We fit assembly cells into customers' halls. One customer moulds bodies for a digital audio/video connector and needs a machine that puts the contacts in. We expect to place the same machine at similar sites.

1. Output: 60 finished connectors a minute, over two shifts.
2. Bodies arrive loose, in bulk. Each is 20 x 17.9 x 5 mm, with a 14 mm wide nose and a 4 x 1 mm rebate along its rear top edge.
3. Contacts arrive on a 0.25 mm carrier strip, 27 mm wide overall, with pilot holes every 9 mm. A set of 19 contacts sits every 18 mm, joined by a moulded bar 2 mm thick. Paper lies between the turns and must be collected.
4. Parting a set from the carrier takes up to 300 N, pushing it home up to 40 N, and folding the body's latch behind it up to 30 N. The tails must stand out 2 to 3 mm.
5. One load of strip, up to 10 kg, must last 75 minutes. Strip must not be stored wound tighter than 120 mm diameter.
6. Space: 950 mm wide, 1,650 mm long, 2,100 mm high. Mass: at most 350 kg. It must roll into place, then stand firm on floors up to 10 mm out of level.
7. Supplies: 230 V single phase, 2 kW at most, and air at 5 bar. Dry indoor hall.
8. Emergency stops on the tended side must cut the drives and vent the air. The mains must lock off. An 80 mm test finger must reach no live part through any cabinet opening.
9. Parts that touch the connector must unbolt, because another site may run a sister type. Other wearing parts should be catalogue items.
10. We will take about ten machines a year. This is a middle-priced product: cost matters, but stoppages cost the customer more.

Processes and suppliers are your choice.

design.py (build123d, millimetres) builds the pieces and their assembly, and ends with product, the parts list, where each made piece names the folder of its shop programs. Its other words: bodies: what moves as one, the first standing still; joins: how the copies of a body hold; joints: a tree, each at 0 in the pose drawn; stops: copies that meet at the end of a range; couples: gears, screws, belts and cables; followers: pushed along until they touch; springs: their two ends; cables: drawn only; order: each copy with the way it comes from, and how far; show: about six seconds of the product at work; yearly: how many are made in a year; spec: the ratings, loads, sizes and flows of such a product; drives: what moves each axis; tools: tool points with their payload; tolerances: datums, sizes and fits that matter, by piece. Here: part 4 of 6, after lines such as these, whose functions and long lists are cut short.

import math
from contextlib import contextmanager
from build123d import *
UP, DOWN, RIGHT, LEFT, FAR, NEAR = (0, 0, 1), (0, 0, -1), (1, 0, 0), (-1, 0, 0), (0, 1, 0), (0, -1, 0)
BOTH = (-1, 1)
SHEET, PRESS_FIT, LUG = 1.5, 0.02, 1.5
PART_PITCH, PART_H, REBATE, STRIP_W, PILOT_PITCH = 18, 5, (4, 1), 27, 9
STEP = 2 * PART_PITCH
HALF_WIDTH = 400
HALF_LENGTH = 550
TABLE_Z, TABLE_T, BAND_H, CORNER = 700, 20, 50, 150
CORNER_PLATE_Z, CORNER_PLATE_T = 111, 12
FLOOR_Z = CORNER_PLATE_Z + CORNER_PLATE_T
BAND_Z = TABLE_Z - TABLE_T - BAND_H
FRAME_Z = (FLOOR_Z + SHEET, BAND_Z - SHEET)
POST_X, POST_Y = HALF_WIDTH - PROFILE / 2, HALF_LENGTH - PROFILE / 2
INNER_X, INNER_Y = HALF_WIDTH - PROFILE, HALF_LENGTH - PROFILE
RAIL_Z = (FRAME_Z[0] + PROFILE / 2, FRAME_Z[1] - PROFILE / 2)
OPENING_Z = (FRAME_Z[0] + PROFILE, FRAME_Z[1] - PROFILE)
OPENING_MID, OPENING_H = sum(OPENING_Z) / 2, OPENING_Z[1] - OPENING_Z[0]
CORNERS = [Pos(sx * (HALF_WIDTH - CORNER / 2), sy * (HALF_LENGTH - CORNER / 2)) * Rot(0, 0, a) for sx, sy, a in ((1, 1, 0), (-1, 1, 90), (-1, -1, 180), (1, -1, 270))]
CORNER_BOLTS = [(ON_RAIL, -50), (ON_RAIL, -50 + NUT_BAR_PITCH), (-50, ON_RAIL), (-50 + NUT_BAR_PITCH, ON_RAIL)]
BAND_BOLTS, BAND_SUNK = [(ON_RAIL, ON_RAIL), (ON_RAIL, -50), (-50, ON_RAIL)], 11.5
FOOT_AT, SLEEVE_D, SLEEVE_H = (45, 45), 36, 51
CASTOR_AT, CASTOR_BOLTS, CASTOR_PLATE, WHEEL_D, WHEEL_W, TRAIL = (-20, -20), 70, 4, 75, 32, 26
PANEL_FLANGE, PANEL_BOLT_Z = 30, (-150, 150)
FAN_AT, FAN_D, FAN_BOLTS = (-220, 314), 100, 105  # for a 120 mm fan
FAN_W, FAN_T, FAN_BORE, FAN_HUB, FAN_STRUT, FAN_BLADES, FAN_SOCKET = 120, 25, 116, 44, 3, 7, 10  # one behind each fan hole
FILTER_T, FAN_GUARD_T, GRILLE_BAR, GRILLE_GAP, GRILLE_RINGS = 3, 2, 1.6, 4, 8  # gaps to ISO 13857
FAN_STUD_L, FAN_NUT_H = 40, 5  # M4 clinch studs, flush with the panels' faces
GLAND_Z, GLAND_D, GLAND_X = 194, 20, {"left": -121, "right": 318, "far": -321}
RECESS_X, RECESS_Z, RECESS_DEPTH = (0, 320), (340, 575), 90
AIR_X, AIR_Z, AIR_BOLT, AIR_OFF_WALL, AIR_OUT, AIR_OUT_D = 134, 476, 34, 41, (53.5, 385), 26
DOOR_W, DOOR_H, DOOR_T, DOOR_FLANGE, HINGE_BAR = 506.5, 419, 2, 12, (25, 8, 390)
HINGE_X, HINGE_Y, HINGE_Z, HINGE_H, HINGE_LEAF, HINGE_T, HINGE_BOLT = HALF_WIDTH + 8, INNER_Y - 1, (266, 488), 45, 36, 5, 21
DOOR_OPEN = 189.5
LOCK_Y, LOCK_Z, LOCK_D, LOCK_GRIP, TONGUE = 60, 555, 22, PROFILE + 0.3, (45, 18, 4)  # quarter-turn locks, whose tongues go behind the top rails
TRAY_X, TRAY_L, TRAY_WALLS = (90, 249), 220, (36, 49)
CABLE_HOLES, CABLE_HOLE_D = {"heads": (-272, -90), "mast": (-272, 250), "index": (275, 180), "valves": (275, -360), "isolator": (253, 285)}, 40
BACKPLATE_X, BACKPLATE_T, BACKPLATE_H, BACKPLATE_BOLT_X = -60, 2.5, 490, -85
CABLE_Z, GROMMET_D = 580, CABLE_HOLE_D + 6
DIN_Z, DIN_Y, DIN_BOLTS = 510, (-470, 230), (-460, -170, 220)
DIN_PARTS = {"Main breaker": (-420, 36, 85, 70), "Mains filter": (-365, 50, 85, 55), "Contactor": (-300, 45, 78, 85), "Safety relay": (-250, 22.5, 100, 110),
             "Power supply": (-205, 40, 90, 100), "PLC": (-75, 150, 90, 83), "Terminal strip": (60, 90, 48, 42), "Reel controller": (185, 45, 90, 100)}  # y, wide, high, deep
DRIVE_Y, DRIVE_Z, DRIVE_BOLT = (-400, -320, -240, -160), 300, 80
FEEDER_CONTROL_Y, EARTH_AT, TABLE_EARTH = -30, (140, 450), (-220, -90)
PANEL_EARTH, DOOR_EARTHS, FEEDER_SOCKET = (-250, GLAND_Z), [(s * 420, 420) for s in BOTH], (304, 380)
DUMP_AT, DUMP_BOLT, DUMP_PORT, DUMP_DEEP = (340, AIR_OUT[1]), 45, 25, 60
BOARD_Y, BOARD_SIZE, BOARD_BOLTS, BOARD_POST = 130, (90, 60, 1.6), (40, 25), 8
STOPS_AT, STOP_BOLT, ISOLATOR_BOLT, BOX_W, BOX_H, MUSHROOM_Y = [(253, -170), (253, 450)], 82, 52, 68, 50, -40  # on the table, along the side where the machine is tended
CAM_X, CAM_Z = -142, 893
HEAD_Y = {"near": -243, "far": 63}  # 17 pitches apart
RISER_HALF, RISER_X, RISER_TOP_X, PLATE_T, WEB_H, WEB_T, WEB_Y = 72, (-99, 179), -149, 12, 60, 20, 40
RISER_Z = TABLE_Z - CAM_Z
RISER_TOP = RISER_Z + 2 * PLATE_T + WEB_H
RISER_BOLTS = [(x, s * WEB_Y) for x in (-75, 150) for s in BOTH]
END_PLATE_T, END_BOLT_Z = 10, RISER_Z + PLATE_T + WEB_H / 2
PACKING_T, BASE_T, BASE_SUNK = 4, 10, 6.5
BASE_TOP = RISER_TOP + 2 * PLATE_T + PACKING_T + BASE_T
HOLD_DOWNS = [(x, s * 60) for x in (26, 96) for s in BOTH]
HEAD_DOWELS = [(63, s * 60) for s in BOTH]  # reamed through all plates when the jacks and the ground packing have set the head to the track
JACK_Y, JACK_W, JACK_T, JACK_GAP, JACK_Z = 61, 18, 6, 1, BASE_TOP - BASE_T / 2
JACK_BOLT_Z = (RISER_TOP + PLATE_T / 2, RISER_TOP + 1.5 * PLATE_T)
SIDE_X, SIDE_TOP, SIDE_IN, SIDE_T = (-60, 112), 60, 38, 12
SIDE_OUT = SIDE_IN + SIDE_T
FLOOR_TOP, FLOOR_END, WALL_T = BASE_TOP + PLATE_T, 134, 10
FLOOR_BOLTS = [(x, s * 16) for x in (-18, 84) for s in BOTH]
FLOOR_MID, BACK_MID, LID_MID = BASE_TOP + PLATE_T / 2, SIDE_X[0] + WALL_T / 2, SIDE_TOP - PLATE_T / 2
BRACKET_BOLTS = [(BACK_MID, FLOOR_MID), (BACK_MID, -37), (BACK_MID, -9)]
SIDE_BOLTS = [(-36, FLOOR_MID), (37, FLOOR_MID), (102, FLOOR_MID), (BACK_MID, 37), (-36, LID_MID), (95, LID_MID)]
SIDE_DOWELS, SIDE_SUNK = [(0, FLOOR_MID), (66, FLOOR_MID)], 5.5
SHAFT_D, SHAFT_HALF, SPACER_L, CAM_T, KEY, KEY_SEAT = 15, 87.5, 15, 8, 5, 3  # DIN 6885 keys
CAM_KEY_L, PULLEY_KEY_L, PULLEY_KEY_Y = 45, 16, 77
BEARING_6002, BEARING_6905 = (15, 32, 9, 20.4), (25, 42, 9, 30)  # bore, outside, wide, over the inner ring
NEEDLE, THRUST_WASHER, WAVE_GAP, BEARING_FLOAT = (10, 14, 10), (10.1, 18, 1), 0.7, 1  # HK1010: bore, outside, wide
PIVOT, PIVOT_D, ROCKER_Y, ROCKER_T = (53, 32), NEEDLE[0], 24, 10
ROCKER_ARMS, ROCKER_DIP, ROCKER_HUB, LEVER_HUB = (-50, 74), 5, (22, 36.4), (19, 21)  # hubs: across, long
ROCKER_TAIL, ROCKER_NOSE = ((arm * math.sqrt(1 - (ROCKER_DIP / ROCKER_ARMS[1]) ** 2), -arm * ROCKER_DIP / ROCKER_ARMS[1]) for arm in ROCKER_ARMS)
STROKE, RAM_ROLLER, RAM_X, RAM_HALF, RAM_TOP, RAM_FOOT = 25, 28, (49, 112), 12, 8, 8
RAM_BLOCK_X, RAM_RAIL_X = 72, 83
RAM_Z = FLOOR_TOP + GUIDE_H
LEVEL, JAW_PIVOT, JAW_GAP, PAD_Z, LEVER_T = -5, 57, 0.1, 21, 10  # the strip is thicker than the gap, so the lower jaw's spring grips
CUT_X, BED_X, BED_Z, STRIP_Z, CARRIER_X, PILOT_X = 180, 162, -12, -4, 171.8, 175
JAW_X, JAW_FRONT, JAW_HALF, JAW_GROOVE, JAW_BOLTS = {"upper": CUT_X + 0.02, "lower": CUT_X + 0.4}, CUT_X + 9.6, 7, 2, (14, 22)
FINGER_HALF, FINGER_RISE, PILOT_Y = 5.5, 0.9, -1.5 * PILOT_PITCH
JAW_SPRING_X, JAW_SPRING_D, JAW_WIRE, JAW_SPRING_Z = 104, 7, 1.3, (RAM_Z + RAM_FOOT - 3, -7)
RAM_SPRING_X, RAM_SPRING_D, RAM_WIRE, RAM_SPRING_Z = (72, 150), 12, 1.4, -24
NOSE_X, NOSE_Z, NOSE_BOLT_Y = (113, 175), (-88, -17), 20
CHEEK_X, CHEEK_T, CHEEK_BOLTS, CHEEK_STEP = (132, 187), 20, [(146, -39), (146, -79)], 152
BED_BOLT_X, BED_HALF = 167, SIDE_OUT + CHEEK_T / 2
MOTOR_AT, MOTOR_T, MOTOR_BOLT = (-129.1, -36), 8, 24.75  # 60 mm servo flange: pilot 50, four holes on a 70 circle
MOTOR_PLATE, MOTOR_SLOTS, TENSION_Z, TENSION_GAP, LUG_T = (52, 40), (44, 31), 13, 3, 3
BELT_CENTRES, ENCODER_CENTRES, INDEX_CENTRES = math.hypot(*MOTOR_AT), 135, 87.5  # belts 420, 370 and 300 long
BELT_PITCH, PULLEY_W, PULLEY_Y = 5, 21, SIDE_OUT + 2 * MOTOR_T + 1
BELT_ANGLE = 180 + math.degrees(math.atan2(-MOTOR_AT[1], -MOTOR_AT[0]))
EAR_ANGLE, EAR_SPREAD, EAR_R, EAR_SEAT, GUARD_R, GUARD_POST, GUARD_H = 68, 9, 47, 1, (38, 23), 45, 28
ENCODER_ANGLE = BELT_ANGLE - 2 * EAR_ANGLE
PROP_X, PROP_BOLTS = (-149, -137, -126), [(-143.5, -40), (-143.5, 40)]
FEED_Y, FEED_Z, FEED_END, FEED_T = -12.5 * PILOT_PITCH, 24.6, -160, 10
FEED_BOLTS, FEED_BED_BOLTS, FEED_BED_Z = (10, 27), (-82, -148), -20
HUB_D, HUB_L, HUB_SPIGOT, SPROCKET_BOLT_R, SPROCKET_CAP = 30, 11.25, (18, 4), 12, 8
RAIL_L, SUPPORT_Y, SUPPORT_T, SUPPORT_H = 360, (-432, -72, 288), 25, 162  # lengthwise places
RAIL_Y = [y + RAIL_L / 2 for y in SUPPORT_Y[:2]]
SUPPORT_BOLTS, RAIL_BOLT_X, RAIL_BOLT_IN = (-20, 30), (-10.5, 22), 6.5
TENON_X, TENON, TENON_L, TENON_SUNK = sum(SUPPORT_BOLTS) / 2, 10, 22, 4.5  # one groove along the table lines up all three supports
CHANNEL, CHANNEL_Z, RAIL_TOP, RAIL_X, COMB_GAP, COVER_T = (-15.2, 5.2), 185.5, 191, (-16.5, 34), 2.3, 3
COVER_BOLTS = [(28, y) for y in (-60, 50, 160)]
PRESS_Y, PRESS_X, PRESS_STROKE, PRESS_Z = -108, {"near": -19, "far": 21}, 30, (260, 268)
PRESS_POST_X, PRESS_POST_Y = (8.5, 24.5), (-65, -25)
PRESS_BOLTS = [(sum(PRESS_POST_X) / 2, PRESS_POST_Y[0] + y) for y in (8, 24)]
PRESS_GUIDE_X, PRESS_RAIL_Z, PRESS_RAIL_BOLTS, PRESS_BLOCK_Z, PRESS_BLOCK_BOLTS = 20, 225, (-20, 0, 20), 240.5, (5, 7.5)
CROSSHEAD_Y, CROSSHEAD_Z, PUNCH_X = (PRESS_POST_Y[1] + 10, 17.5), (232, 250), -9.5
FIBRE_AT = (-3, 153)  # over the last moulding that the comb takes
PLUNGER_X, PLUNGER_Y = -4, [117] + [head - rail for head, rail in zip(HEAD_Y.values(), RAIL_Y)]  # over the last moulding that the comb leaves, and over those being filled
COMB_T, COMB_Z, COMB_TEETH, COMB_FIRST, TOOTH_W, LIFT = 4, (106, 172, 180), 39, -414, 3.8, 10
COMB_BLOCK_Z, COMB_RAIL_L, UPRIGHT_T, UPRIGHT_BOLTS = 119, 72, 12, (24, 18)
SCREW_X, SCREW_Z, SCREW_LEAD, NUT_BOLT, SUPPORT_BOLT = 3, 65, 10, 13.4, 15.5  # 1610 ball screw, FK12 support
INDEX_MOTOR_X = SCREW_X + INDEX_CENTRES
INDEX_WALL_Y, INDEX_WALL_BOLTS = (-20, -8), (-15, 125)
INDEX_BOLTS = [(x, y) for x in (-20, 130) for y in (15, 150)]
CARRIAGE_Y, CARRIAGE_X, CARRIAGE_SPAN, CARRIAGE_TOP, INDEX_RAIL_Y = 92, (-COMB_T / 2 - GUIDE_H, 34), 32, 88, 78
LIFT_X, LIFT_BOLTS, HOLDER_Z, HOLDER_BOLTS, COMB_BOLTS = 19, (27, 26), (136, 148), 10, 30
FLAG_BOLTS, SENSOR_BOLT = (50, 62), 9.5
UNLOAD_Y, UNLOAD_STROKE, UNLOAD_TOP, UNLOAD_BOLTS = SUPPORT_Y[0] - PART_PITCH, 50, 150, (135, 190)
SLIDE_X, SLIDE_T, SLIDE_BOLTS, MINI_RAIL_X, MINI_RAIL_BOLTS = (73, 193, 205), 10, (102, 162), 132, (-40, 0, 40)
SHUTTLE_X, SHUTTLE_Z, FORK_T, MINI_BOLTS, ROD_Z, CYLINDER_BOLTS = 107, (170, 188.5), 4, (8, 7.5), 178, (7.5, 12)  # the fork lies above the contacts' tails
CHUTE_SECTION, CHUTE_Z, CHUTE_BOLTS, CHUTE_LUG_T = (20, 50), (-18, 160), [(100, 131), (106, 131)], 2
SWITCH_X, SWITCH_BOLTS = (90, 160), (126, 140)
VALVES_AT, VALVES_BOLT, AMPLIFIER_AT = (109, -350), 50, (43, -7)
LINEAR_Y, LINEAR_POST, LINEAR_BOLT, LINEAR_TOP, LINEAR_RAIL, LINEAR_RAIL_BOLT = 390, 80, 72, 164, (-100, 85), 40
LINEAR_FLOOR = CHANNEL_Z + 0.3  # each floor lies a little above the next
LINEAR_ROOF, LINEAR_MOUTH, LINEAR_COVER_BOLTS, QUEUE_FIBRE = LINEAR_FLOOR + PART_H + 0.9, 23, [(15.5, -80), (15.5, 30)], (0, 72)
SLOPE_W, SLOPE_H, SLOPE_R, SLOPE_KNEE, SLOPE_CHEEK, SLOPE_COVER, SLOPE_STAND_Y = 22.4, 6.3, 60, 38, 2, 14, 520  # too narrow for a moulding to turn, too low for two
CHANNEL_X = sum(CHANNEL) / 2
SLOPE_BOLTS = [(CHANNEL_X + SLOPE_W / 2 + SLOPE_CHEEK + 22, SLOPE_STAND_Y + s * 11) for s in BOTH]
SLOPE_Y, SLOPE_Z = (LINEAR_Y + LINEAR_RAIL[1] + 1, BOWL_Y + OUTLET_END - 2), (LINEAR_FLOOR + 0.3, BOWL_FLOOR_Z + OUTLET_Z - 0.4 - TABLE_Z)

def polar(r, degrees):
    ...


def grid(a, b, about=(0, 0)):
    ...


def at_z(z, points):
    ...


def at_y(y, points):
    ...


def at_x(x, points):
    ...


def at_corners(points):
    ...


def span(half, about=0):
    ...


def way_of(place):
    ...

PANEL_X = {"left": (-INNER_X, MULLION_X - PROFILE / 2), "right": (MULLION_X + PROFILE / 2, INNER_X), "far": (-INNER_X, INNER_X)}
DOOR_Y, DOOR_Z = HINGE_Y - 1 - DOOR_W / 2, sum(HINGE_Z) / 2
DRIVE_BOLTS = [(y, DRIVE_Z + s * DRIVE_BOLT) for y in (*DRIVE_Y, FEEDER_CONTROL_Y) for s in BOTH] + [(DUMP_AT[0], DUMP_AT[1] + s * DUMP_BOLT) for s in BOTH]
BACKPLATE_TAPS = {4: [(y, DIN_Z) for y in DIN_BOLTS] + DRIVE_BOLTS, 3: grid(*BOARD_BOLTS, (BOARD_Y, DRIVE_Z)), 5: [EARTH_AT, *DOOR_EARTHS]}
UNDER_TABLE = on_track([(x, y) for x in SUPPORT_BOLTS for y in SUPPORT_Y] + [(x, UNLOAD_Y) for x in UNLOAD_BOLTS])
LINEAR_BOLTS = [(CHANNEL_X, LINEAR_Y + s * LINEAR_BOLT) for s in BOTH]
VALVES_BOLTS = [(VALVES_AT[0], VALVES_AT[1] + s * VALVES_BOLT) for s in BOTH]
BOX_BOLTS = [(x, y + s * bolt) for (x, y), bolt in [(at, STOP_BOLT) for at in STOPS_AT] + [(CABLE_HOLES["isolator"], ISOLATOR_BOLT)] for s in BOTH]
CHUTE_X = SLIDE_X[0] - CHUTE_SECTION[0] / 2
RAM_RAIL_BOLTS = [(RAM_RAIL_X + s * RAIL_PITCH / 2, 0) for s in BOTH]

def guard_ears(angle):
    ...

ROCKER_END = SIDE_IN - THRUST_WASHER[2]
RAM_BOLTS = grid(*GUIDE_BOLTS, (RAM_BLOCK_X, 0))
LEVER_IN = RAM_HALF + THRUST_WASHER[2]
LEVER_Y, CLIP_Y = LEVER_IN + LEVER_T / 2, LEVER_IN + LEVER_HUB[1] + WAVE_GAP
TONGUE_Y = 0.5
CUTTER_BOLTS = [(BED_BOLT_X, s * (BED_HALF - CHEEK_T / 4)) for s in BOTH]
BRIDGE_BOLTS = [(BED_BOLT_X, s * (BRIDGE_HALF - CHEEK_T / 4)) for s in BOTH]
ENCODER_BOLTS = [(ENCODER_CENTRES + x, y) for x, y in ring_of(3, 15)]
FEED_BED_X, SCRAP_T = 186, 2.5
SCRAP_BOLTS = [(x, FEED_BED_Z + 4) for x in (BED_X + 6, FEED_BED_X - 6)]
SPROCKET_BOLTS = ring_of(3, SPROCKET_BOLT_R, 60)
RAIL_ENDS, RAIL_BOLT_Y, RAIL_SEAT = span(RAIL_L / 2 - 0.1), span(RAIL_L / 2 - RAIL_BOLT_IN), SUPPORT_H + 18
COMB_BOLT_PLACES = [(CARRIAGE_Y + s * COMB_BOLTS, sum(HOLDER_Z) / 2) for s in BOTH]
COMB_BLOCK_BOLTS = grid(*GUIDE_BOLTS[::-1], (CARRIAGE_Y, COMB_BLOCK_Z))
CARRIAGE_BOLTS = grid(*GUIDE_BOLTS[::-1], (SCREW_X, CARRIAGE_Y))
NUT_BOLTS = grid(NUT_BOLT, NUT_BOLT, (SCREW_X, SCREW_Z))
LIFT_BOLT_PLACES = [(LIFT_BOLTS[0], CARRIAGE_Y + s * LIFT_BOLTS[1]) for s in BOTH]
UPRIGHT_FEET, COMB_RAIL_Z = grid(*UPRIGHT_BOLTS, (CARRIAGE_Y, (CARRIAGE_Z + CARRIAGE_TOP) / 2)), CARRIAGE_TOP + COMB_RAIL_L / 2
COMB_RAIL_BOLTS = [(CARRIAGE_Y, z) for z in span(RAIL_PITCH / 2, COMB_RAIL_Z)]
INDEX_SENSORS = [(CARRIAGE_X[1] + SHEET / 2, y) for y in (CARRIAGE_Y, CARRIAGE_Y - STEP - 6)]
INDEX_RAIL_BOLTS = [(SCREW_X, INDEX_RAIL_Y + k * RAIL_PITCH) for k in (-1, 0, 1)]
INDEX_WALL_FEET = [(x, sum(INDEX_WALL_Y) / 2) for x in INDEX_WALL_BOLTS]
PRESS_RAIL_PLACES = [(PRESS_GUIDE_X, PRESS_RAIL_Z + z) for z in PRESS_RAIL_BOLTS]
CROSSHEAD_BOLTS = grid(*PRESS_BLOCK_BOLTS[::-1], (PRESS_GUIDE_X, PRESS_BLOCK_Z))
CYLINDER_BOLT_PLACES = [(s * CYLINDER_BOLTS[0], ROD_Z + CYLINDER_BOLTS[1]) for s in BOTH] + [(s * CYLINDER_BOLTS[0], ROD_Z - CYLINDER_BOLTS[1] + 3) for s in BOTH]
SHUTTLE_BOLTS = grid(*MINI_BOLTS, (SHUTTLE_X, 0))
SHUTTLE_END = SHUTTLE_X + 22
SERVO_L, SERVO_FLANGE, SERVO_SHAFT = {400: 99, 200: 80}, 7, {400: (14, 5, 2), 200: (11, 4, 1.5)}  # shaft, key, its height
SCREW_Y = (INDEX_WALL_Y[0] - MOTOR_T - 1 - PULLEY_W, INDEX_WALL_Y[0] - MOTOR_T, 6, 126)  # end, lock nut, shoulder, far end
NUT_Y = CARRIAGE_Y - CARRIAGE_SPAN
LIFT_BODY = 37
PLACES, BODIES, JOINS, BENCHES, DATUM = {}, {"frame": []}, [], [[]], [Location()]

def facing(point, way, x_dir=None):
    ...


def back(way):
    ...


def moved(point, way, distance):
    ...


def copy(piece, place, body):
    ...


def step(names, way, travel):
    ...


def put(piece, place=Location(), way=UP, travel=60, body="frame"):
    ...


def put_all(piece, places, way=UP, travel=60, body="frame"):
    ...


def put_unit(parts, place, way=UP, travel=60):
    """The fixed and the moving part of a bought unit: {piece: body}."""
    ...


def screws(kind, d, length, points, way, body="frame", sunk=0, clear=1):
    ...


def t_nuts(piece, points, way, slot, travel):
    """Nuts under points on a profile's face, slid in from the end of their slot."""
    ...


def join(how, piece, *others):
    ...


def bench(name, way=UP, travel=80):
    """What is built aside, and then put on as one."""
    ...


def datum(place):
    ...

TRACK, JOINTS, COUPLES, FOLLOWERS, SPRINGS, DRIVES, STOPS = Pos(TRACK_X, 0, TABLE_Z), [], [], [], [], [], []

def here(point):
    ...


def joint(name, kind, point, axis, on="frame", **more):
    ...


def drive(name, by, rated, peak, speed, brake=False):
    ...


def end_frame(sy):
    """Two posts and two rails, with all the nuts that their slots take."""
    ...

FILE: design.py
def cabinet():
    with bench("near end"):
        end_frame(-1)
    for sx in BOTH:
        for k, z in enumerate(RAIL_Z):
            up = (0, 0, 2 * k - 1)
            with bench("side rail", FAR, 40):
                put("Side rail", facing((sx * POST_X, -INNER_Y, z), FAR, RIGHT))
                if k:
                    t_nuts("T-nut M6", [(sx * POST_X, 0, OPENING_Z[1])], DOWN, FAR, 530)
                for sy in BOTH:
                    t_nuts("T-nut M8" if k else "T-nut bar M8", [(sx * POST_X, sy * (HALF_LENGTH - CORNER / 2 + CORNER_BOLTS[0][1]), FRAME_Z[k])], up, (0, sy, 0), 110)
    with bench("far end", FAR, 40):
        end_frame(1)
    put("Floor sheet", Pos(0, 0, FLOOR_Z), DOWN, 20)
    for k, corner in enumerate(CORNERS):
        with bench("corner", DOWN, 20):
            plate = put("Corner plate", Pos(0, 0, CORNER_PLATE_Z) * corner)
            join("weld", plate, put("Foot sleeve", corner * Pos(*FOOT_AT, CORNER_PLATE_Z - SLEEVE_H), DOWN, 20))
        screws("Sunk", 8, 25, at_z(CORNER_PLATE_Z, at_corners(CORNER_BOLTS)[4 * k:4 * k + 4]), DOWN)
        x, y = at_corners([CASTOR_AT])[k]
        put_unit({"Castor fork": "frame", "Castor wheel": "frame"}, Pos(x, y) * Rot(0, 0, (180, 0, 0, 270)[k]), DOWN, 20)  # it stands on its feet, and the castors are drawn fixed
        screws("Button", 6, 12, at_z(CORNER_PLATE_Z - CASTOR_PLATE, grid(CASTOR_BOLTS / 2, CASTOR_BOLTS / 2, (x, y))), DOWN)
        put("Levelling foot", corner * Pos(*FOOT_AT), DOWN, 40)
    for which, piece in (("left", "Fan panel"), ("right", "Slot panel"), ("far", "Far panel")):
        sy, xs = 1 if which == "far" else -1, PANEL_X[which]
        place = facing((sum(xs) / 2, sy * HALF_LENGTH, OPENING_MID), (0, -sy, 0), RIGHT)
        if sy < 0:
            with bench("near panel", NEAR, 60):
                near_panel(put(piece, place), which)
        else:
            with bench("far panel", FAR, 100):
                far_panel(put(piece, place))
        for x, s in zip(xs, (1, -1)):
            screws("Button", 6, 12, [(x + s * (SHEET + 0.05), sy * POST_Y, OPENING_MID + dz) for dz in PANEL_BOLT_Z], (s, 0, 0))
    with bench("controls", UP, 520):
        controls()
    for sy in BOTH:
        screws("Button", 6, 12, [(BACKPLATE_BOLT_X, sy * (INNER_Y - 0.05 - BACKPLATE_T), z) for z in RAIL_Z], (0, -sy, 0))
    for sx in BOTH:
        put("Door catch", Pos(sx * POST_X, 0, OPENING_Z[1]), DOWN, 20)
        screws("Button", 6, 12, [(sx * POST_X, 0, OPENING_Z[1] - 15)], DOWN, sunk=13)
    doors()
    with bench("roof", UP, 20):
        put("Roof sheet", Pos(0, 0, FRAME_Z[1]))
        put_all("Roof grommet", [Pos(x, y, FRAME_Z[1]) for x, y in CABLE_HOLES.values()], UP, 10)
    put_all("Band block", [Pos(0, 0, BAND_Z) * corner for corner in CORNERS], UP, 20)


def earth(point, way, tail, screw="Earth stud", body="frame"):
    put("Earth lug with lock washer", facing(point, way, tail), way, 10, body)
    put(screw, facing(moved(point, way, LUG), way), way, 15, body)


def controls():
    put("Backplate", facing((BACKPLATE_X, 0, OPENING_MID), LEFT, FAR))
    put_all("Backplate grommet", [facing((BACKPLATE_X, CABLE_HOLES[name][1], CABLE_Z), LEFT) for name in ("heads", "mast")], RIGHT, 10)
    rail = put("DIN rail", Pos(BACKPLATE_X, 0, DIN_Z), RIGHT, 20)
    screws("Button", 4, 6, [(BACKPLATE_X + 1, y, DIN_Z) for y in DIN_BOLTS], RIGHT)
    for name, (y, *_) in DIN_PARTS.items():
        join("snap", put(name, Pos(BACKPLATE_X, y, DIN_Z), RIGHT, 20), rail)
    put_all("Head servo drive", [Pos(BACKPLATE_X, y, DRIVE_Z) for y in DRIVE_Y[:2]], RIGHT, 20)
    put_all("Small servo drive", [Pos(BACKPLATE_X, y, DRIVE_Z) for y in DRIVE_Y[2:]], RIGHT, 20)
    put("Feeder controller", Pos(BACKPLATE_X, FEEDER_CONTROL_Y, DRIVE_Z), RIGHT, 20)
    put("Dump valve", Pos(BACKPLATE_X, *DUMP_AT), RIGHT, 20)
    screws("Button", 4, 10, at_x(BACKPLATE_X + 4, DRIVE_BOLTS), RIGHT)
    for at in BACKPLATE_TAPS[5]:
        earth((BACKPLATE_X, *at), RIGHT, UP)
        behind = (BACKPLATE_X - BACKPLATE_T, *at)
        if at in DOOR_EARTHS:
            put("Earth lug with lock washer", facing(behind, LEFT, UP), LEFT, 15)
        put("Nut M5", facing(moved(behind, LEFT, LUG * (at in DOOR_EARTHS)), LEFT), LEFT, 15)
    put_all("Board standoff", [facing(p, RIGHT) for p in at_x(BACKPLATE_X, BACKPLATE_TAPS[3])], RIGHT, 10)
    put("Valve board", facing((BACKPLATE_X + BOARD_POST, BOARD_Y, DRIVE_Z), RIGHT, FAR), RIGHT, 20)
    screws("Button", 3, 6, at_x(BACKPLATE_X + BOARD_POST + BOARD_SIZE[2], BACKPLATE_TAPS[3]), RIGHT)


RECESS_Y = HALF_LENGTH - SHEET - RECESS_DEPTH
AIR_Y = RECESS_Y + SHEET + AIR_OFF_WALL


def cabinet_fan(sheet, sy):
    """Filter, fan and finger guard go over four studs, on the inside of an end panel. Both fans blow inward. The air passes
    under, over and round the backplate to the drives, and leaves by the grip slot, the roof's grommets and the gaps round the doors."""
    out, inward, bolts = (0, sy, 0), (0, -sy, 0), grid(FAN_BOLTS / 2, FAN_BOLTS / 2, FAN_AT)

    def behind(depth, at=FAN_AT):
        return facing((at[0], sy * (HALF_LENGTH - SHEET - depth), at[1]), inward, RIGHT)

    join("press", sheet, *put_all("Fan stud", [facing(p, inward) for p in at_y(sy * HALF_LENGTH, bolts)], out, FAN_STUD_L + 1))
    put("Fan filter", behind(0), inward, FAN_STUD_L)
    put_unit({"Cabinet fan": "frame", "Fan impeller": "frame"}, behind(FILTER_T), inward, FAN_STUD_L)  # the impeller is drawn fixed
    put("Fan guard", behind(FILTER_T + FAN_T), inward, 15)
    put_all("Fan nut", [behind(FILTER_T + FAN_T + FAN_GUARD_T, at) for at in bolts], inward, 15)


def near_panel(sheet, which):
    if which == "left":
        cabinet_fan(sheet, -1)
    spare = (GLAND_X[which], -HALF_LENGTH, GLAND_Z)
    put(f"{which.capitalize()} blanking plug", facing(spare, NEAR), NEAR, 15)
    put("Blanking plug nut", facing(moved(spare, FAR, SHEET), FAR), FAR, 15)


def far_panel(sheet):
    join("weld", sheet, put("Air recess", facing((sum(RECESS_X) / 2, RECESS_Y, sum(RECESS_Z) / 2), FAR, RIGHT), NEAR, 20))
    put("Recess grommet", facing((AIR_OUT[0], RECESS_Y, AIR_OUT[1]), FAR), NEAR, 10)
    put("Mains inlet", facing((GLAND_X["far"], HALF_LENGTH, GLAND_Z), FAR), FAR, 25)
    put("Inlet nut", facing((GLAND_X["far"], HALF_LENGTH - SHEET, GLAND_Z), NEAR), NEAR, 25)
    put("Feeder socket", facing((FEEDER_SOCKET[0], RECESS_Y + SHEET, FEEDER_SOCKET[1]), FAR), FAR, 100)
    put("Inlet nut", facing((FEEDER_SOCKET[0], RECESS_Y, FEEDER_SOCKET[1]), NEAR), NEAR, 25)
    stud = (PANEL_EARTH[0], HALF_LENGTH, PANEL_EARTH[1])
    join("press", sheet, put("Clinch stud", facing(stud, NEAR), FAR, 15))
    put("Earth lug with lock washer", facing(moved(stud, NEAR, SHEET), NEAR, LEFT), NEAR, 15)
    put("Nut M5", facing(moved(stud, NEAR, SHEET + LUG), NEAR), NEAR, 15)
    cabinet_fan(sheet, 1)
    with bench("air set", FAR, 100), datum(Pos(AIR_X, AIR_Y, AIR_Z)):
        put("Air set")
        put("Slide valve", Pos(61.5, 0, 0), RIGHT, 15)
        put("Air elbow", Pos(115.5, 0, 0), RIGHT, 15)
        put("Air elbow", Pos(-61.5, 0, 0) * Rot(0, 0, 180), LEFT, 15)
    bolts = [(AIR_X, AIR_Z + s * AIR_BOLT) for s in BOTH]
    screws("Cap", 6, 16, at_y(RECESS_Y + SHEET + 5, bolts), FAR)
    put_all("Nut M6", [facing(p, NEAR) for p in at_y(RECESS_Y, bolts)], NEAR, 15)


def door_name(sx, sy):
    return f"{'left' if sx < 0 else 'right'} {'near' if sy < 0 else 'far'} door"


def doors():
    for sx in BOTH:
        for sy in BOTH:
            name, out, bar_y = door_name(sx, sy), (sx, 0, 0), sy * (HINGE_Y - HINGE_BOLT)
            lock, keyhole = f"{name} lock", (sx * HALF_WIDTH, sy * LOCK_Y, LOCK_Z)
            barrel = facing(keyhole, out, UP)
            with bench(name, out, 60):
                sheet = put("Left-hand door" if sx * sy < 0 else "Right-hand door", facing((sx * HALF_WIDTH, sy * DOOR_Y, DOOR_Z), back(out), (0, sy, 0)), body=name)
                join("weld", sheet, put("Hinge bar", Pos(sx * (HALF_WIDTH - DOOR_T - HINGE_BAR[1] / 2), bar_y, DOOR_Z), back(out), 20, name))
                earth((sx * (HALF_WIDTH - DOOR_T - HINGE_BAR[1]), bar_y, DOOR_Z), back(out), DOWN, "Button screw M5x8", name)
                pair = put_unit({"Lock housing": name, "Lock spindle": lock}, barrel, out, 50)
                put("Lock nut", facing(moved(keyhole, out, -DOOR_T), back(out)), back(out), 50, name)
                for z in HINGE_Z:
                    leaves = put_unit({"Hinge frame leaf": "frame", "Hinge door leaf": name}, facing((sx * HINGE_X, sy * HINGE_Y, z), (0, 0, sx * sy), out), out, 20)
                screws("Sunk", 6, 16, [(sx * (HALF_WIDTH + HINGE_T), bar_y, z) for z in HINGE_Z], out, name)
            screws("Sunk", 6, 16, [(sx * (HALF_WIDTH + HINGE_T), sy * POST_Y, z) for z in HINGE_Z], out)
            put("Lock tongue", barrel, back(out), 10, lock)
            screws("Button", 6, 8, [moved(keyhole, out, -LOCK_GRIP - TONGUE[2])], back(out), lock)
            catch = f"Door catch-{1 + (sx > 0)}"
            joint(name, "hinge", (sx * HINGE_X, sy * HINGE_Y, OPENING_MID), (0, 0, sx * sy), range=[0, DOOR_OPEN], holds_by="hand", after={lock: 90})
            joint(lock, "hinge", keyhole, out, name, range=[0, 90], holds_by=pair)
            STOPS.extend([{"joint": name, "at": 0, "between": [sheet, catch]}, {"joint": name, "at": DOOR_OPEN, "between": leaves}, *[{"joint": lock, "at": a, "between": pair} for a in (0, 90)]])


def table():
    with bench("table", UP, 40):
        put("Table", Pos(0, 0, TABLE_Z))
        with datum(TRACK):
            for y in SUPPORT_Y:
                with bench("support", UP, 20):
                    put("Track support", Pos(0, y))
                    put("Slot tenon", Pos(TENON_X, y), DOWN, 15)
                    screws("Cap", 4, 12, [(TENON_X, y, -TENON / 2)], DOWN, sunk=TENON_SUNK)
            with bench("unloader", UP, 40):
                unloader()
        screws("Cap", 8, 25, at_z(TABLE_Z - TABLE_T, UNDER_TABLE), DOWN, sunk=9)
    screws("Cap", 8, 70, at_z(TABLE_Z, at_corners(BAND_BOLTS)), UP, sunk=BAND_SUNK)
    for at in STOPS_AT:
        put_unit({"Stop box": "frame", "Emergency stop button": "frame"}, Pos(*at, TABLE_Z), UP, 20)  # the buttons and the isolator's handle are drawn fixed
    put_unit({"Isolator": "frame", "Isolator handle": "frame"}, Pos(*CABLE_HOLES["isolator"], TABLE_Z), UP, 20)
    screws("Cap", 6, 16, at_z(TABLE_Z + 4, BOX_BOLTS), UP)
    join("rests", put("Product tray", Pos(sum(TRAY_X) / 2, TRAY_L / 2 - HALF_LENGTH, BAND_Z), NEAR, TRAY_L + 10), "Roof sheet-1")
    earth((*TABLE_EARTH, TABLE_Z), UP, LEFT)


def unloader():
    top, body = UNLOAD_TOP + SLIDE_T, "unloader"
    with datum(Pos(0, UNLOAD_Y)):
        put("Unloader support")
        with bench("product chute", FAR, 50):
            join("weld", put("Product chute", Pos(CHUTE_X, 0)), put("Chute lug", Location(), RIGHT, 20))
        screws("Cap", 3, 10, at_y(SUPPORT_T / 2 + CHUTE_LUG_T, CHUTE_BOLTS), FAR)
        put("Slide base", travel=20)
        screws("Sunk", 5, 20, [(x, 0, top) for x in SLIDE_BOLTS], UP)
        put("Miniature rail", Pos(MINI_RAIL_X, 0, top), travel=20)
        screws("Cap", 3, 10, [(MINI_RAIL_X + x, 0, top + 6.5) for x in MINI_RAIL_BOLTS], UP, sunk=3.5)
        cylinder = put_unit({"Unloader cylinder": "frame", "Unloader rod": body}, Pos(SLIDE_X[2], 0, ROD_Z), RIGHT, 100)
        screws("Cap", 4, 20, at_x(SLIDE_X[1], CYLINDER_BOLT_PLACES), LEFT)
        put("Miniature block", Pos(SHUTTLE_X, 0, top), LEFT, 50, body)
        put("Nut M5", facing((SHUTTLE_END, 0, ROD_Z), RIGHT, FAR), LEFT, 20, body)
        put("Shuttle block", Location(), LEFT, 50, body)
        put_all("Proximity switch", [Pos(x, -SUPPORT_T / 2) for x in SWITCH_X], NEAR, 20)
        screws("Cap", 3, 12, [(x, -SUPPORT_T / 2 - 6, z) for x in SWITCH_X for z in SWITCH_BOLTS], NEAR)
        joint(body, "slide", (SHUTTLE_X, 0, ROD_Z), RIGHT, range=[0, UNLOAD_STROKE])
        drive(body, cylinder, 86, 100, 300)


def outward(s, x, y, z):
    """Across a head: z points away from its middle, y up."""
    return facing((x, s * y, z), (0, s, 0), (-s, 0, 0))


def indexer():
    lift, carriage, screw, rotor = "comb lift", "index", "index screw", "index motor"
    near, far = INDEX_WALL_Y
    with bench("indexer", UP, 200):
        put("Index base")
        along = Rot(0, 0, 90)
        put("Index rail", Pos(SCREW_X, INDEX_RAIL_Y, PLATE_T) * along, travel=20)
        screws("Sunk", 5, 20, at_z(0, INDEX_RAIL_BOLTS), DOWN)
        put("Guide block", Pos(SCREW_X, CARRIAGE_Y, PLATE_T) * along, FAR, 110, carriage)
        put("Index wall", travel=20)
        screws("Sunk", 6, 25, at_z(0, INDEX_WALL_FEET), DOWN)
        put_all("Slot sensor", [Pos(x, y, PLATE_T) for x, y in INDEX_SENSORS], travel=20)
        screws("Cap", 3, 10, [(x, y + s * SENSOR_BOLT, PLATE_T + 3.5) for x, y in INDEX_SENSORS for s in BOTH], UP)
        axis = Pos(SCREW_X, 0, SCREW_Z)
        put_unit({"Screw support": "frame", "Support sleeve": screw}, axis, FAR, 30)
        screws("Cap", 4, 20, at_y(far + 13.5, grid(SUPPORT_BOLT, SUPPORT_BOLT, (SCREW_X, SCREW_Z))), FAR, sunk=4.5)
        with bench("carriage", FAR, 140):
            put("Carriage", body=carriage)
            pair = step([copy("Ball screw", axis, screw), copy("Ball nut", axis * Pos(0, NUT_Y), carriage)], NEAR, 80)
            screws("Cap", 5, 16, at_y(NUT_Y - 10, NUT_BOLTS), NEAR, carriage)
        screws("Cap", 5, 55, at_z(CARRIAGE_TOP, CARRIAGE_BOLTS), UP, carriage, 5.5)
        with bench("comb upright", LEFT, 30):
            put("Comb upright", body=carriage)
            put("Comb rail", facing((CARRIAGE_X[0], CARRIAGE_Y, COMB_RAIL_Z), RIGHT, UP), RIGHT, 20, carriage)
            screws("Sunk", 5, 20, at_x(CARRIAGE_X[0] - UPRIGHT_T, COMB_RAIL_BOLTS), LEFT, carriage)
        screws("Sunk", 5, 20, at_x(CARRIAGE_X[0] - UPRIGHT_T, UPRIGHT_FEET), LEFT, carriage)
        put("Index flag", Pos(CARRIAGE_X[1], CARRIAGE_Y), UP, 20, carriage)
        screws("Button", 3, 6, [(CARRIAGE_X[1] + SHEET, CARRIAGE_Y, z) for z in FLAG_BOLTS], RIGHT, carriage)
        cylinder = put_unit({"Lift cylinder": carriage, "Lift table": lift}, Pos(LIFT_X, CARRIAGE_Y, CARRIAGE_TOP), UP, 20)
        screws("Cap", 4, 40, at_z(CARRIAGE_TOP + LIFT_BODY, LIFT_BOLT_PLACES), UP, carriage, 5)
        put("Comb holder", travel=20, body=lift)
        screws("Sunk", 4, 20, [(LIFT_X, CARRIAGE_Y + s * HOLDER_BOLTS, HOLDER_Z[1]) for s in BOTH], UP, lift)
        motor, small = servo_mount(Pos(INDEX_MOTOR_X, near - MOTOR_T / 2, SCREW_Z), -1, 200, rotor, Rot(0, 0, 180), Rot(0, 0, -90))
        large = put("Screw pulley", outward(-1, SCREW_X, -SCREW_Y[1] + 1, SCREW_Z), NEAR, 30, screw)
        put("Set screw M4x6", facing((SCREW_X + 11, SCREW_Y[0] + PULLEY_W / 2, SCREW_Z), RIGHT), RIGHT, 20, screw)
        belt = put("Index belt", facing((SCREW_X, SCREW_Y[0] + PULLEY_W / 2, SCREW_Z), NEAR, RIGHT), NEAR, 25)
    screws("Sunk", 6, 25, at_z(PLATE_T, INDEX_BOLTS), UP)
    with bench("comb", UP, 90):
        put("Comb", body=lift)
        put("Guide block", facing((CARRIAGE_X[0], CARRIAGE_Y, COMB_BLOCK_Z), RIGHT, UP), LEFT, 20, lift)
        screws("Sunk", 5, 12, at_x(COMB_T / 2, COMB_BLOCK_BOLTS), RIGHT, lift)
    screws("Cap", 5, 12, at_x(-COMB_T / 2, COMB_BOLT_PLACES), LEFT, lift)
    joint(carriage, "slide", (SCREW_X, CARRIAGE_Y, SCREW_Z), NEAR, range=[0, STEP])
    joint(screw, "hinge", (SCREW_X, 0, SCREW_Z), FAR)
    joint(rotor, "hinge", (INDEX_MOTOR_X, 0, SCREW_Z), FAR)
    joint(lift, "slide", (LIFT_X, CARRIAGE_Y, HOLDER_Z[0]), UP, carriage, range=[0, LIFT])
    COUPLES.extend([{"follows": screw, "drive": carriage, "ratio": 360 / SCREW_LEAD, "between": pair, "unit": True}, {"follows": rotor, "drive": screw, "between": [small, large], "belt": belt}])
    drive(carriage, motor, 360, 1080, 500)
    drive(lift, cylinder, 56, 56, 300)


def servo_mount(middle, s, watts, rotor, turn=Location(), twist=Location()):
    """A servo behind its sliding plate, with its pulley and the screw that tightens the belt. s: the side that the shaft points to."""
    out, pull = (0, s, 0), way_of(turn * facing((0, 0, 0), LEFT))
    with datum(middle):
        put("Motor plate", turn, out, 20)
        screws("Button", 5, 16, at_y(s * MOTOR_T / 2, grid(*MOTOR_SLOTS)), out)
        end = moved((0, -s * MOTOR_T / 2, TENSION_Z), pull, MOTOR_PLATE[0] + TENSION_GAP)
        put("Tension lug", facing(end, pull, FAR), pull, 20)
        for length, side in ((8, -s), (16, s)):
            screws("Cap", 4, length, [moved(moved(end, FAR, side * MOTOR_T / 2), pull, LUG_T)], pull)
        flange = outward(s, 0, -MOTOR_T / 2, 0) * twist
        motor = put_unit({f"Servo {watts} W": "frame", f"Servo shaft {watts} W": rotor}, flange, back(out), 35)
        screws("Cap", 4, 16, at_y(-s * (MOTOR_T / 2 + SERVO_FLANGE), grid(MOTOR_BOLT, MOTOR_BOLT)), back(out))
        pulley = put("Motor pulley" if watts == 400 else "Index motor pulley", flange * Pos(0, 0, MOTOR_T + 1), out, 30, rotor)
        grub = flange * facing((SERVO_SHAFT[watts][0] / 2 + 6, 0, MOTOR_T + 1 + PULLEY_W / 2), RIGHT)
        put("Set screw M4x6", grub, way_of(grub), 15, rotor)
    return motor, pulley


def track():
    for y in RAIL_Y:
        for piece, x, top in (("Inner rail", RAIL_BOLT_X[0], CHANNEL_Z), ("Outer rail", RAIL_BOLT_X[1], RAIL_TOP)):
            put(piece, Pos(0, y), UP, 30)
            screws("Cap", 4, 25, [(x, y + dy, top) for dy in RAIL_BOLT_Y], UP, sunk=top - RAIL_SEAT)
    put("Exit block", Pos(0, UNLOAD_Y), UP, 30)
    screws("Cap", 4, 25, [(x, SUPPORT_Y[0] - RAIL_BOLT_IN, CHANNEL_Z) for x in RAIL_BOLT_X], UP, sunk=CHANNEL_Z - RAIL_SEAT)
    put("Shuttle fork", Pos(0, UNLOAD_Y, SHUTTLE_Z[1]), UP, 20, "unloader")
    screws("Cap", 3, 25, [(x, UNLOAD_Y + y, SHUTTLE_Z[1] + FORK_T) for x, y in SHUTTLE_BOLTS], UP, "unloader")
    top = RAIL_TOP + COVER_T
    for y in RAIL_Y:
        put("Track cover", Pos(0, y, RAIL_TOP), UP, 20)
        screws("Button", 4, 10, [(a, y + b, top) for a, b in COVER_BOLTS], UP)
        put("Fibre head", Pos(FIBRE_AT[0], y + FIBRE_AT[1], top), UP, 10)
        put_all("Ball plunger", [Pos(PLUNGER_X, y + dy, RAIL_TOP) for dy in PLUNGER_Y], UP, 10)
        put_all("Nut M4", [Pos(PLUNGER_X, y + dy, top) for dy in PLUNGER_Y], UP, 10)
    place = (AMPLIFIER_AT[0], SUPPORT_Y[1] + AMPLIFIER_AT[1], SUPPORT_H)
    put("Fibre amplifier", Pos(*place), UP, 50)
    screws("Cap", 4, 12, [moved(place, UP, 5)], UP)
    for (which, x), y in zip(PRESS_X.items(), RAIL_Y):
        with datum(Pos(0, y + PRESS_Y)):
            name, face, punch = f"{which} press", PRESS_POST_Y[1], (PUNCH_X, math.copysign(PART_PITCH / 2, -x))  # over the mouldings that its own head has filled
            with bench(name, UP, 60):
                put(f"{which.capitalize()} press plate", Pos(0, 0, PRESS_Z[0]))
                cylinder = put_unit({"Press cylinder": "frame", "Press rod": name}, Pos(x, 0, PRESS_Z[1]), UP, 35)
                put("Nut M4", Pos(x, 0, CROSSHEAD_Z[1]), DOWN, 15, name)
                with bench("crosshead", DOWN, 15):
                    put("Press crosshead", body=name)
                    put("Staking punch", Pos(*punch, CROSSHEAD_Z[0]), DOWN, 15, name)
                    screws("Cap", 4, 25, [(*punch, CROSSHEAD_Z[1])], UP, name)
                with bench("press post", NEAR, 30):
                    put("Press post")
                    put("Press rail", facing((PRESS_GUIDE_X, face, PRESS_RAIL_Z), FAR, UP), FAR, 15)
                    screws("Cap", 3, 10, at_y(face + 6.5, PRESS_RAIL_PLACES), FAR, sunk=3.5)
                    put("Press block", facing((PRESS_GUIDE_X, face, PRESS_BLOCK_Z), FAR, UP), UP, 35, name)
                screws("Cap", 3, 35, at_y(CROSSHEAD_Y[1], CROSSHEAD_BOLTS), FAR, name)
            screws("Cap", 5, 90, at_z(PRESS_Z[1], PRESS_BOLTS), UP)
            joint(name, "slide", (x, 0, CROSSHEAD_Z[1]), DOWN, range=[0, PRESS_STROKE])
            drive(name, cylinder, 39, 39, 300)
    put("Valve manifold", Pos(*VALVES_AT), UP, 20)
    screws("Cap", 6, 20, at_z(8, VALVES_BOLTS), UP)


def linear_feeder():
    put_all("Feeder post", [Pos(*p) for p in LINEAR_BOLTS], UP, 20)
    put("Linear vibrator", Pos(CHANNEL_X, LINEAR_Y, LINEAR_POST), UP, 20)  # its top and the rail shake by 0.3, and are drawn fixed
    screws("Cap", 6, 100, at_z(LINEAR_POST + 8, LINEAR_BOLTS), UP)
    put("Linear rail", Pos(CHANNEL_X, LINEAR_Y), UP, 30)
    screws("Cap", 5, 20, [(CHANNEL_X, LINEAR_Y + s * LINEAR_RAIL_BOLT, LINEAR_FLOOR) for s in BOTH], UP, sunk=9.5)
    with datum(Pos(CHANNEL_X, LINEAR_Y, LINEAR_ROOF)):
        put("Linear cover", travel=20)
        screws("Button", 4, 10, at_z(COVER_T, LINEAR_COVER_BOLTS), UP)
        put("Fibre head", Pos(*QUEUE_FIBRE, COVER_T), UP, 10)
    with bench("gravity chute", UP, 20):
        with datum(Pos(CHANNEL_X - SLOPE_W / 2, SLOPE_Y[0], SLOPE_Z[0])):
            floor = put("Gravity chute")
            left, right = put("Chute cheek", Pos(-SLOPE_CHEEK, 0), LEFT, 20), put("Chute cheek", Pos(SLOPE_W, 0), RIGHT, 20)
            join("weld", floor, left, right)
            join("weld", right, put("Chute cover", Pos(SLOPE_W - SLOPE_COVER, 0), UP, 20))
        join("weld", right, put("Chute stand", Pos(0, SLOPE_STAND_Y), RIGHT, 20))
    screws("Cap", 6, 16, at_z(3, SLOPE_BOLTS), UP)


def riser(which):
    put("Riser foot", Pos(0, 0, RISER_Z), UP, 20)
    put_all("Riser web", [Pos(0, s * WEB_Y, RISER_Z + PLATE_T) for s in BOTH], UP, 20)
    top = put("Riser top", Pos(0, 0, RISER_TOP - PLATE_T), UP, 20)
    screws("Sunk", 8, 100, at_z(RISER_TOP, RISER_BOLTS), UP)
    put(f"{which.capitalize()} riser end", Pos(RISER_X[1], 0, RISER_Z), RIGHT, 20)
    screws("Sunk", 6, 20, [(RISER_X[1] + END_PLATE_T, s * WEB_Y, END_BOLT_Z) for s in BOTH], RIGHT)
    put("Motor prop", Pos(0, 0, RISER_TOP), UP, 20)
    screws("Sunk", 4, 20, at_z(RISER_TOP + 10, PROP_BOLTS), UP)
    for k, piece in enumerate(("Cross plate", "Slide plate", "Height packing")):
        put(piece, Pos(0, 0, RISER_TOP + k * PLATE_T), UP, 20)
    join("press", top, *put_all("Dowel 6x45", [Pos(x, y, RISER_TOP - 10) for x, y in HEAD_DOWELS], UP, 45))
    for y in span(JACK_Y):
        face = SIDE_X[1] + JACK_T
        with bench("jack", RIGHT, 10):
            put("Jack plate", Pos(SIDE_X[1], y))
            with bench("jack bolt", RIGHT, 15):
                put("Hex bolt M4x12", facing((SIDE_X[1] - JACK_GAP + 12, y, JACK_Z), RIGHT))
                put("Nut M4", facing((face, y, JACK_Z), RIGHT), LEFT, 15)
        screws("Cap", 5, 12, [(face, y, z) for z in JACK_BOLT_Z], RIGHT)


def needle_bearings(housing, start, length, body):
    """One at each end of a hub."""
    inward = way_of(start)
    for z, way in ((0, back(inward)), (length - NEEDLE[2], inward)):
        join("press", housing, put("Needle bearing", start * Pos(0, 0, z), way, 15, body))

def head(which, s):
    """A cam head whose motor belt lies on side s, and its encoder belt on the other."""
    shaft, ram = f"{which} camshaft", f"{which} ram"
    lanes = {"upper": 1, "lower": -1}
    put("Head floor")
    put("Ram rail", Pos(RAM_RAIL_X, 0, FLOOR_TOP), travel=20)
    screws("Sunk", 5, 20, at_z(BASE_TOP, RAM_RAIL_BOLTS), DOWN)
    put("Head base", Pos(0, 0, BASE_TOP), DOWN, 20)
    screws("Sunk", 6, 20, at_z(BASE_TOP - BASE_T, FLOOR_BOLTS), DOWN)
    put("Guide block", Pos(RAM_BLOCK_X, 0, FLOOR_TOP), RIGHT, 100, ram)
    slide = put("Ram", travel=20, body=ram)
    screws("Cap", 5, 16, at_z(RAM_Z + RAM_FOOT, RAM_BOLTS), UP, ram)
    roller = put("Cam roller", facing((RAM_ROLLER, TONGUE_Y, 0), NEAR), NEAR, 30, ram)
    joint(shaft, "hinge", (0, 0, 0), FAR)
    joint(ram, "slide", (RAM_BLOCK_X, 0, LEVEL), RIGHT, range=[0, STROKE])
    with bench("camshaft", NEAR, 110):
        spindle = put("Camshaft", body=shaft)
        put("Cam key", Pos(0, 0, SHAFT_D / 2 - KEY_SEAT), UP, 10, shaft)
        cams = {"ram": put("Insertion cam", Location(), FAR, 110, shaft)}
    FOLLOWERS.append({"joint": ram, "between": [roller, cams["ram"]], "toward": -1})
    levers = {}
    for jaw, t in lanes.items():
        body, seat, out = f"{which} {jaw} jaw", (JAW_SPRING_X, t * LEVER_Y), (0, t, 0)
        cams[jaw] = put(f"{jaw.capitalize()} jaw cam", Pos(0, t * (SIDE_IN - SPACER_L - CAM_T / 2) + CAM_T / 2), out, 80, shaft)
        put("Shaft spacer", outward(t, 0, SIDE_IN - SPACER_L, 0), out, 70, shaft)
        spring = put("Jaw spring", Pos(*seat, JAW_SPRING_Z[0]), UP, 10, ram)
        put("Thrust washer", outward(t, JAW_PIVOT, RAM_HALF, LEVEL), out, 10, ram)
        with bench("lever", UP, 30):
            levers[jaw] = put(f"{jaw.capitalize()} lever", Pos(0, t * LEVER_Y), body=body)
            needle_bearings(levers[jaw], outward(t, JAW_PIVOT, LEVER_IN, LEVEL), LEVER_HUB[1], body)
        joint(body, "hinge", (JAW_PIVOT, 0, LEVEL), NEAR, ram, range=[-0.7, 1.7])
        SPRINGS.append({"copy": spring, "from": [ram, here((*seat, JAW_SPRING_Z[0]))], "to": [body, here((*seat, JAW_SPRING_Z[1]))]})
    join("press", slide, put("Jaw pivot", outward(1, JAW_PIVOT, 0, LEVEL), FAR, 80, ram))
    for jaw, t in lanes.items():
        put("Wave washer M10", outward(t, JAW_PIVOT, CLIP_Y - 0.5, LEVEL), (0, t, 0), 10, ram)  # it keeps the lever square against its thrust washer
        put("E-clip 8", facing((JAW_PIVOT, t * CLIP_Y, LEVEL), (0, t, 0), DOWN), UP, 15, ram)
        put(f"{jaw.capitalize()} jaw", Pos(JAW_X[jaw], 0, LEVEL) * Rot(90 - 90 * t, 0, 0), RIGHT, 20, f"{which} {jaw} jaw")
        screws("Cap", 3, 10, [(JAW_FRONT, t * LEVER_Y, LEVEL + t * z) for z in JAW_BOLTS], RIGHT, f"{which} {jaw} jaw", 3.3)
    with bench("rockers", UP, 40):
        pivot = put("Rocker pivot", outward(1, PIVOT[0], -SIDE_OUT, PIVOT[1]))
        put("Thrust washer", outward(1, PIVOT[0], -THRUST_WASHER[2] / 2, PIVOT[1]), FAR, 60)
        for jaw, t in lanes.items():
            body, out, inward = f"{which} {jaw} rocker", (0, t, 0), (0, -t, 0)
            hub = facing((PIVOT[0], t * ROCKER_END, PIVOT[1]), inward, at_y(0, [ROCKER_NOSE])[0])
            tail, nose = ((PIVOT[0] + x, t * ROCKER_Y, PIVOT[1] + z) for x, z in (ROCKER_TAIL, ROCKER_NOSE))
            with bench("rocker", out, 60):
                needle_bearings(put("Rocker", hub, body=body), hub, ROCKER_HUB[1], body)
                rollers = put("Cam roller", facing(tail, inward), inward, 15, body), put("Eccentric cam roller", facing(nose, inward), inward, 20, body)  # the eccentric sets the jaw's height
                put("Thin nut M6", facing(moved(nose, out, ROCKER_T), out), out, 10, body)
            put("Thrust washer", outward(t, PIVOT[0], ROCKER_END, PIVOT[1]), out, 20)
            joint(body, "hinge", (PIVOT[0], 0, PIVOT[1]), NEAR, range=[-0.7, 1.7])
            FOLLOWERS.extend([{"joint": body, "between": [rollers[0], cams[jaw]], "toward": 1}, {"joint": f"{which} {jaw} jaw", "between": [levers[jaw], rollers[1]], "toward": 1}])
    floor = f"Head floor-{len(PLACES['Head floor'])}"
    for t, piece in ((-1, "Near side plate"), (1, "Far side plate")):
        out = (0, t, 0)
        with bench("side plate", out, 60):
            plate = put(piece)
            if t > 0:
                put("Bearing wave spring", outward(t, 0, SIDE_IN + BEARING_6002[2], 0), back(out), 15)
            outer, inner = put_unit({"Camshaft bearing outer ring": "frame", "Camshaft bearing inner ring": shaft}, outward(t, 0, SIDE_IN, 0), back(out), 15)
        join("press", inner, spindle)
        if t < 0:
            join("press", plate, outer, pivot)
        for dowel in put_all("Dowel 6x20", [outward(t, x, SIDE_IN - 9, z) for x, z in SIDE_DOWELS], out, 25):
            join("press", dowel, floor)
        if t < 0:
            put("Back plate", Location(), FAR, 30)
            put("Head lid", Location(), FAR, 30)
        screws("Cap", 5, 16, at_y(t * SIDE_OUT, SIDE_BOLTS), out, sunk=SIDE_SUNK)
    screws("Button", 5, 20, at_y(-s * SIDE_OUT, BRACKET_BOLTS), (0, -s, 0))
    spring = put("Ram spring", facing((RAM_SPRING_X[0], 0, RAM_SPRING_Z), RIGHT), RIGHT, 125)
    SPRINGS.append({"copy": spring, "from": ["frame", here((RAM_SPRING_X[1], 0, RAM_SPRING_Z))], "to": [ram, here((RAM_SPRING_X[0], 0, RAM_SPRING_Z))]})
    put("Nose block", Location(), RIGHT, 8)
    screws("Cap", 6, 45, [(NOSE_X[1], t * NOSE_BOLT_Y, FLOOR_MID) for t in BOTH], RIGHT, sunk=7)
    for t in BOTH:
        put("Nose cheek", Pos(0, t * BED_HALF), (0, t, 0), 20)
        screws("Cap", 8, 30, at_y(t * (SIDE_OUT + CHEEK_T), CHEEK_BOLTS), (0, t, 0))
    put("Cutter", Location(), FAR, 140)
    put("Strip cover", Location(), FAR, 140)
    screws("Cap", 4, 20, at_z(0, CUTTER_BOLTS), UP)
    put("Ball plunger", Pos(PILOT_X, PILOT_Y, STRIP_Z + 0.4), UP, 10)
    put("Nut M4", Pos(PILOT_X, PILOT_Y), UP, 10)
    head_belts(which, s)


def head_belts(which, s):
    shaft, rotor, counter, out, inward = f"{which} camshaft", f"{which} head motor", f"{which} encoder", (0, s, 0), (0, -s, 0)
    put("Motor bracket", Pos(0, s * (SIDE_OUT + MOTOR_T / 2)), out, 20)
    screws("Cap", 5, 30, at_y(s * (SIDE_OUT + MOTOR_T), BRACKET_BOLTS), out)
    motor, small = servo_mount(Pos(MOTOR_AT[0], s * (SIDE_OUT + 1.5 * MOTOR_T), MOTOR_AT[1]), s, 400, rotor)
    put("Guard back", facing((0, -s * SIDE_OUT + SHEET * (s < 0), 0), NEAR, RIGHT), inward, 50)
    screws("Button", 5, 8, at_y(-s * (SIDE_OUT + SHEET), guard_ears(BELT_ANGLE)[2:]), inward)
    wheels, end = {}, PULLEY_Y + PULLEY_W
    for t, piece, y in ((s, "Camshaft pulley", PULLEY_Y), (-s, "Encoder drive pulley", end - 15)):
        put("Shaft spacer", outward(t, 0, SIDE_IN + BEARING_6002[2], 0), (0, t, 0), 45, shaft)
        put("Pulley key", Pos(0, t * PULLEY_KEY_Y, SHAFT_D / 2 - KEY_SEAT), UP, 10, shaft)
        wheels[t] = put(piece, outward(t, 0, y, 0), (0, t, 0), 30, shaft)
        put("Shaft end washer", outward(t, 0, end, 0), (0, t, 0), 10, shaft)
        put("Shaft end screw, thread lock", outward(t, 0, end + 2.5, 0), (0, t, 0), 15, shaft)

    def along(angle, t, y):
        return facing((0, t * y, 0), (0, t, 0), at_y(0, [polar(1, angle)])[0])

    belt = put("Head belt", along(BELT_ANGLE, s, PULLEY_Y + PULLEY_W / 2), out, 25)
    if s > 0:  # the near head's belt runs open
        put_all("Guard post", [outward(s, x, SIDE_OUT, z) for x, z in guard_ears(BELT_ANGLE)], out, 15)
        with bench("guard", out, 35):
            face = put("Guard face", along(BELT_ANGLE, s, SIDE_OUT + GUARD_POST))
            join("weld", face, put("Guard band", along(BELT_ANGLE, s, SIDE_OUT + GUARD_POST), inward, 10))
        screws("Button", 5, 8, at_y(s * (SIDE_OUT + GUARD_POST + SHEET), guard_ears(BELT_ANGLE)), out)
    lid, ears = SIDE_OUT + GUARD_POST - EAR_SEAT * (s > 0), guard_ears(ENCODER_ANGLE)[::3]
    put_all("Guard post", [outward(-s, x, lid - GUARD_POST, z) for x, z in ears], inward, 15)
    with bench("encoder", inward, 35):
        top = along(ENCODER_ANGLE, -s, lid)
        face = put("Encoder plate", top)
        join("weld", face, put("Guard band", top, out, 10))
        put_unit({"Encoder": "frame", "Encoder shaft": counter}, top * Pos(ENCODER_CENTRES, 0, SHEET), inward, 25)
        put_all("Button screw M3x6", [top * facing((x, y, 0), DOWN) for x, y in ENCODER_BOLTS], out, 10)
        with bench("encoder pulley", out, 40):
            wheel = put("Encoder pulley", top * Pos(ENCODER_CENTRES, 0, end - 15 - lid), body=counter)
            grub = top * facing((ENCODER_CENTRES + 7, 0, end + 2.5 - lid), RIGHT)
            put("Set screw M3x4", grub, way_of(grub), 15, counter)
        timing = put("Encoder belt", along(ENCODER_ANGLE, -s, end - 7.5), out, 25)
    screws("Button", 5, 8, at_y(-s * (lid + SHEET), ears), inward)
    joint(rotor, "hinge", (MOTOR_AT[0], 0, MOTOR_AT[1]), FAR)
    joint(counter, "hinge", at_y(0, [polar(ENCODER_CENTRES, ENCODER_ANGLE)])[0], FAR)
    COUPLES.extend([{"follows": rotor, "drive": shaft, "between": [small, wheels[s]], "belt": belt}, {"follows": counter, "drive": shaft, "between": [wheel, wheels[-s]], "belt": timing}])
    drive(shaft, motor, 2.5, 7.5, 1440)


def strip_feed():
    body, axis = "strip feed", facing((CHEEK_STEP, FEED_Y, FEED_Z), RIGHT, FAR)
    with bench("strip feed", NEAR, 40):
        put("Feed plate")
        motor = put_unit({"Servo 200 W": "frame", "Servo shaft 200 W": body}, axis, LEFT, 35)
        screws("Cap", 4, 16, at_x(CHEEK_STEP - SERVO_FLANGE, grid(MOTOR_BOLT, MOTOR_BOLT, (FEED_Y, FEED_Z))), LEFT)
        hub = axis * Pos(0, 0, FEED_T + 1) * Rot(0, 0, 90)
        put("Feed hub", hub, RIGHT, 25, body)
        put("Set screw M4x6", hub * facing((13, 0, HUB_L / 2), RIGHT), UP, 15, body)
        put("Feed sprocket", hub * Pos(0, 0, HUB_L), RIGHT, 15, body)
        put("Sprocket cap", hub * Pos(0, 0, HUB_L + SHEET), RIGHT, 15, body)
        put_all("Button screw M3x16", [hub * Pos(x, y, HUB_L + SHEET + SPROCKET_CAP) for x, y in SPROCKET_BOLTS], RIGHT, 20, body)
        put("Feed bed", Location(), DOWN, 20)
        screws("Cap", 4, 30, [(FEED_BED_X, y, FEED_BED_Z + 7) for y in FEED_BED_BOLTS], RIGHT)
        put("Scrap chute", Location(), NEAR, 20)
        screws("Button", 3, 8, at_y(FEED_END - SCRAP_T, SCRAP_BOLTS), NEAR)
    screws("Cap", 5, 20, [(BED_X, -BED_HALF, z) for z in FEED_BOLTS], RIGHT)
    joint(body, "hinge", (CHEEK_STEP, FEED_Y, FEED_Z), LEFT)
    drive(body, motor, 0.64, 1.9, 3600)


def heads():
    for s, (which, y) in zip(BOTH, HEAD_Y.items()):
        with datum(Pos(CAM_X, y, CAM_Z)):
            with bench(f"{which} head", UP, 120):
                head(which, s)
                if s < 0:
                    strip_feed()
            screws("Cap", 6, 45, at_z(BASE_TOP, HOLD_DOWNS), UP, sunk=BASE_SUNK, clear=170)
    with datum(Pos(CAM_X, sum(HEAD_Y.values()) / 2, CAM_Z)):
        put("Strip bridge", travel=30)
        screws("Cap", 4, 20, at_z(0, BRIDGE_BOLTS), UP)
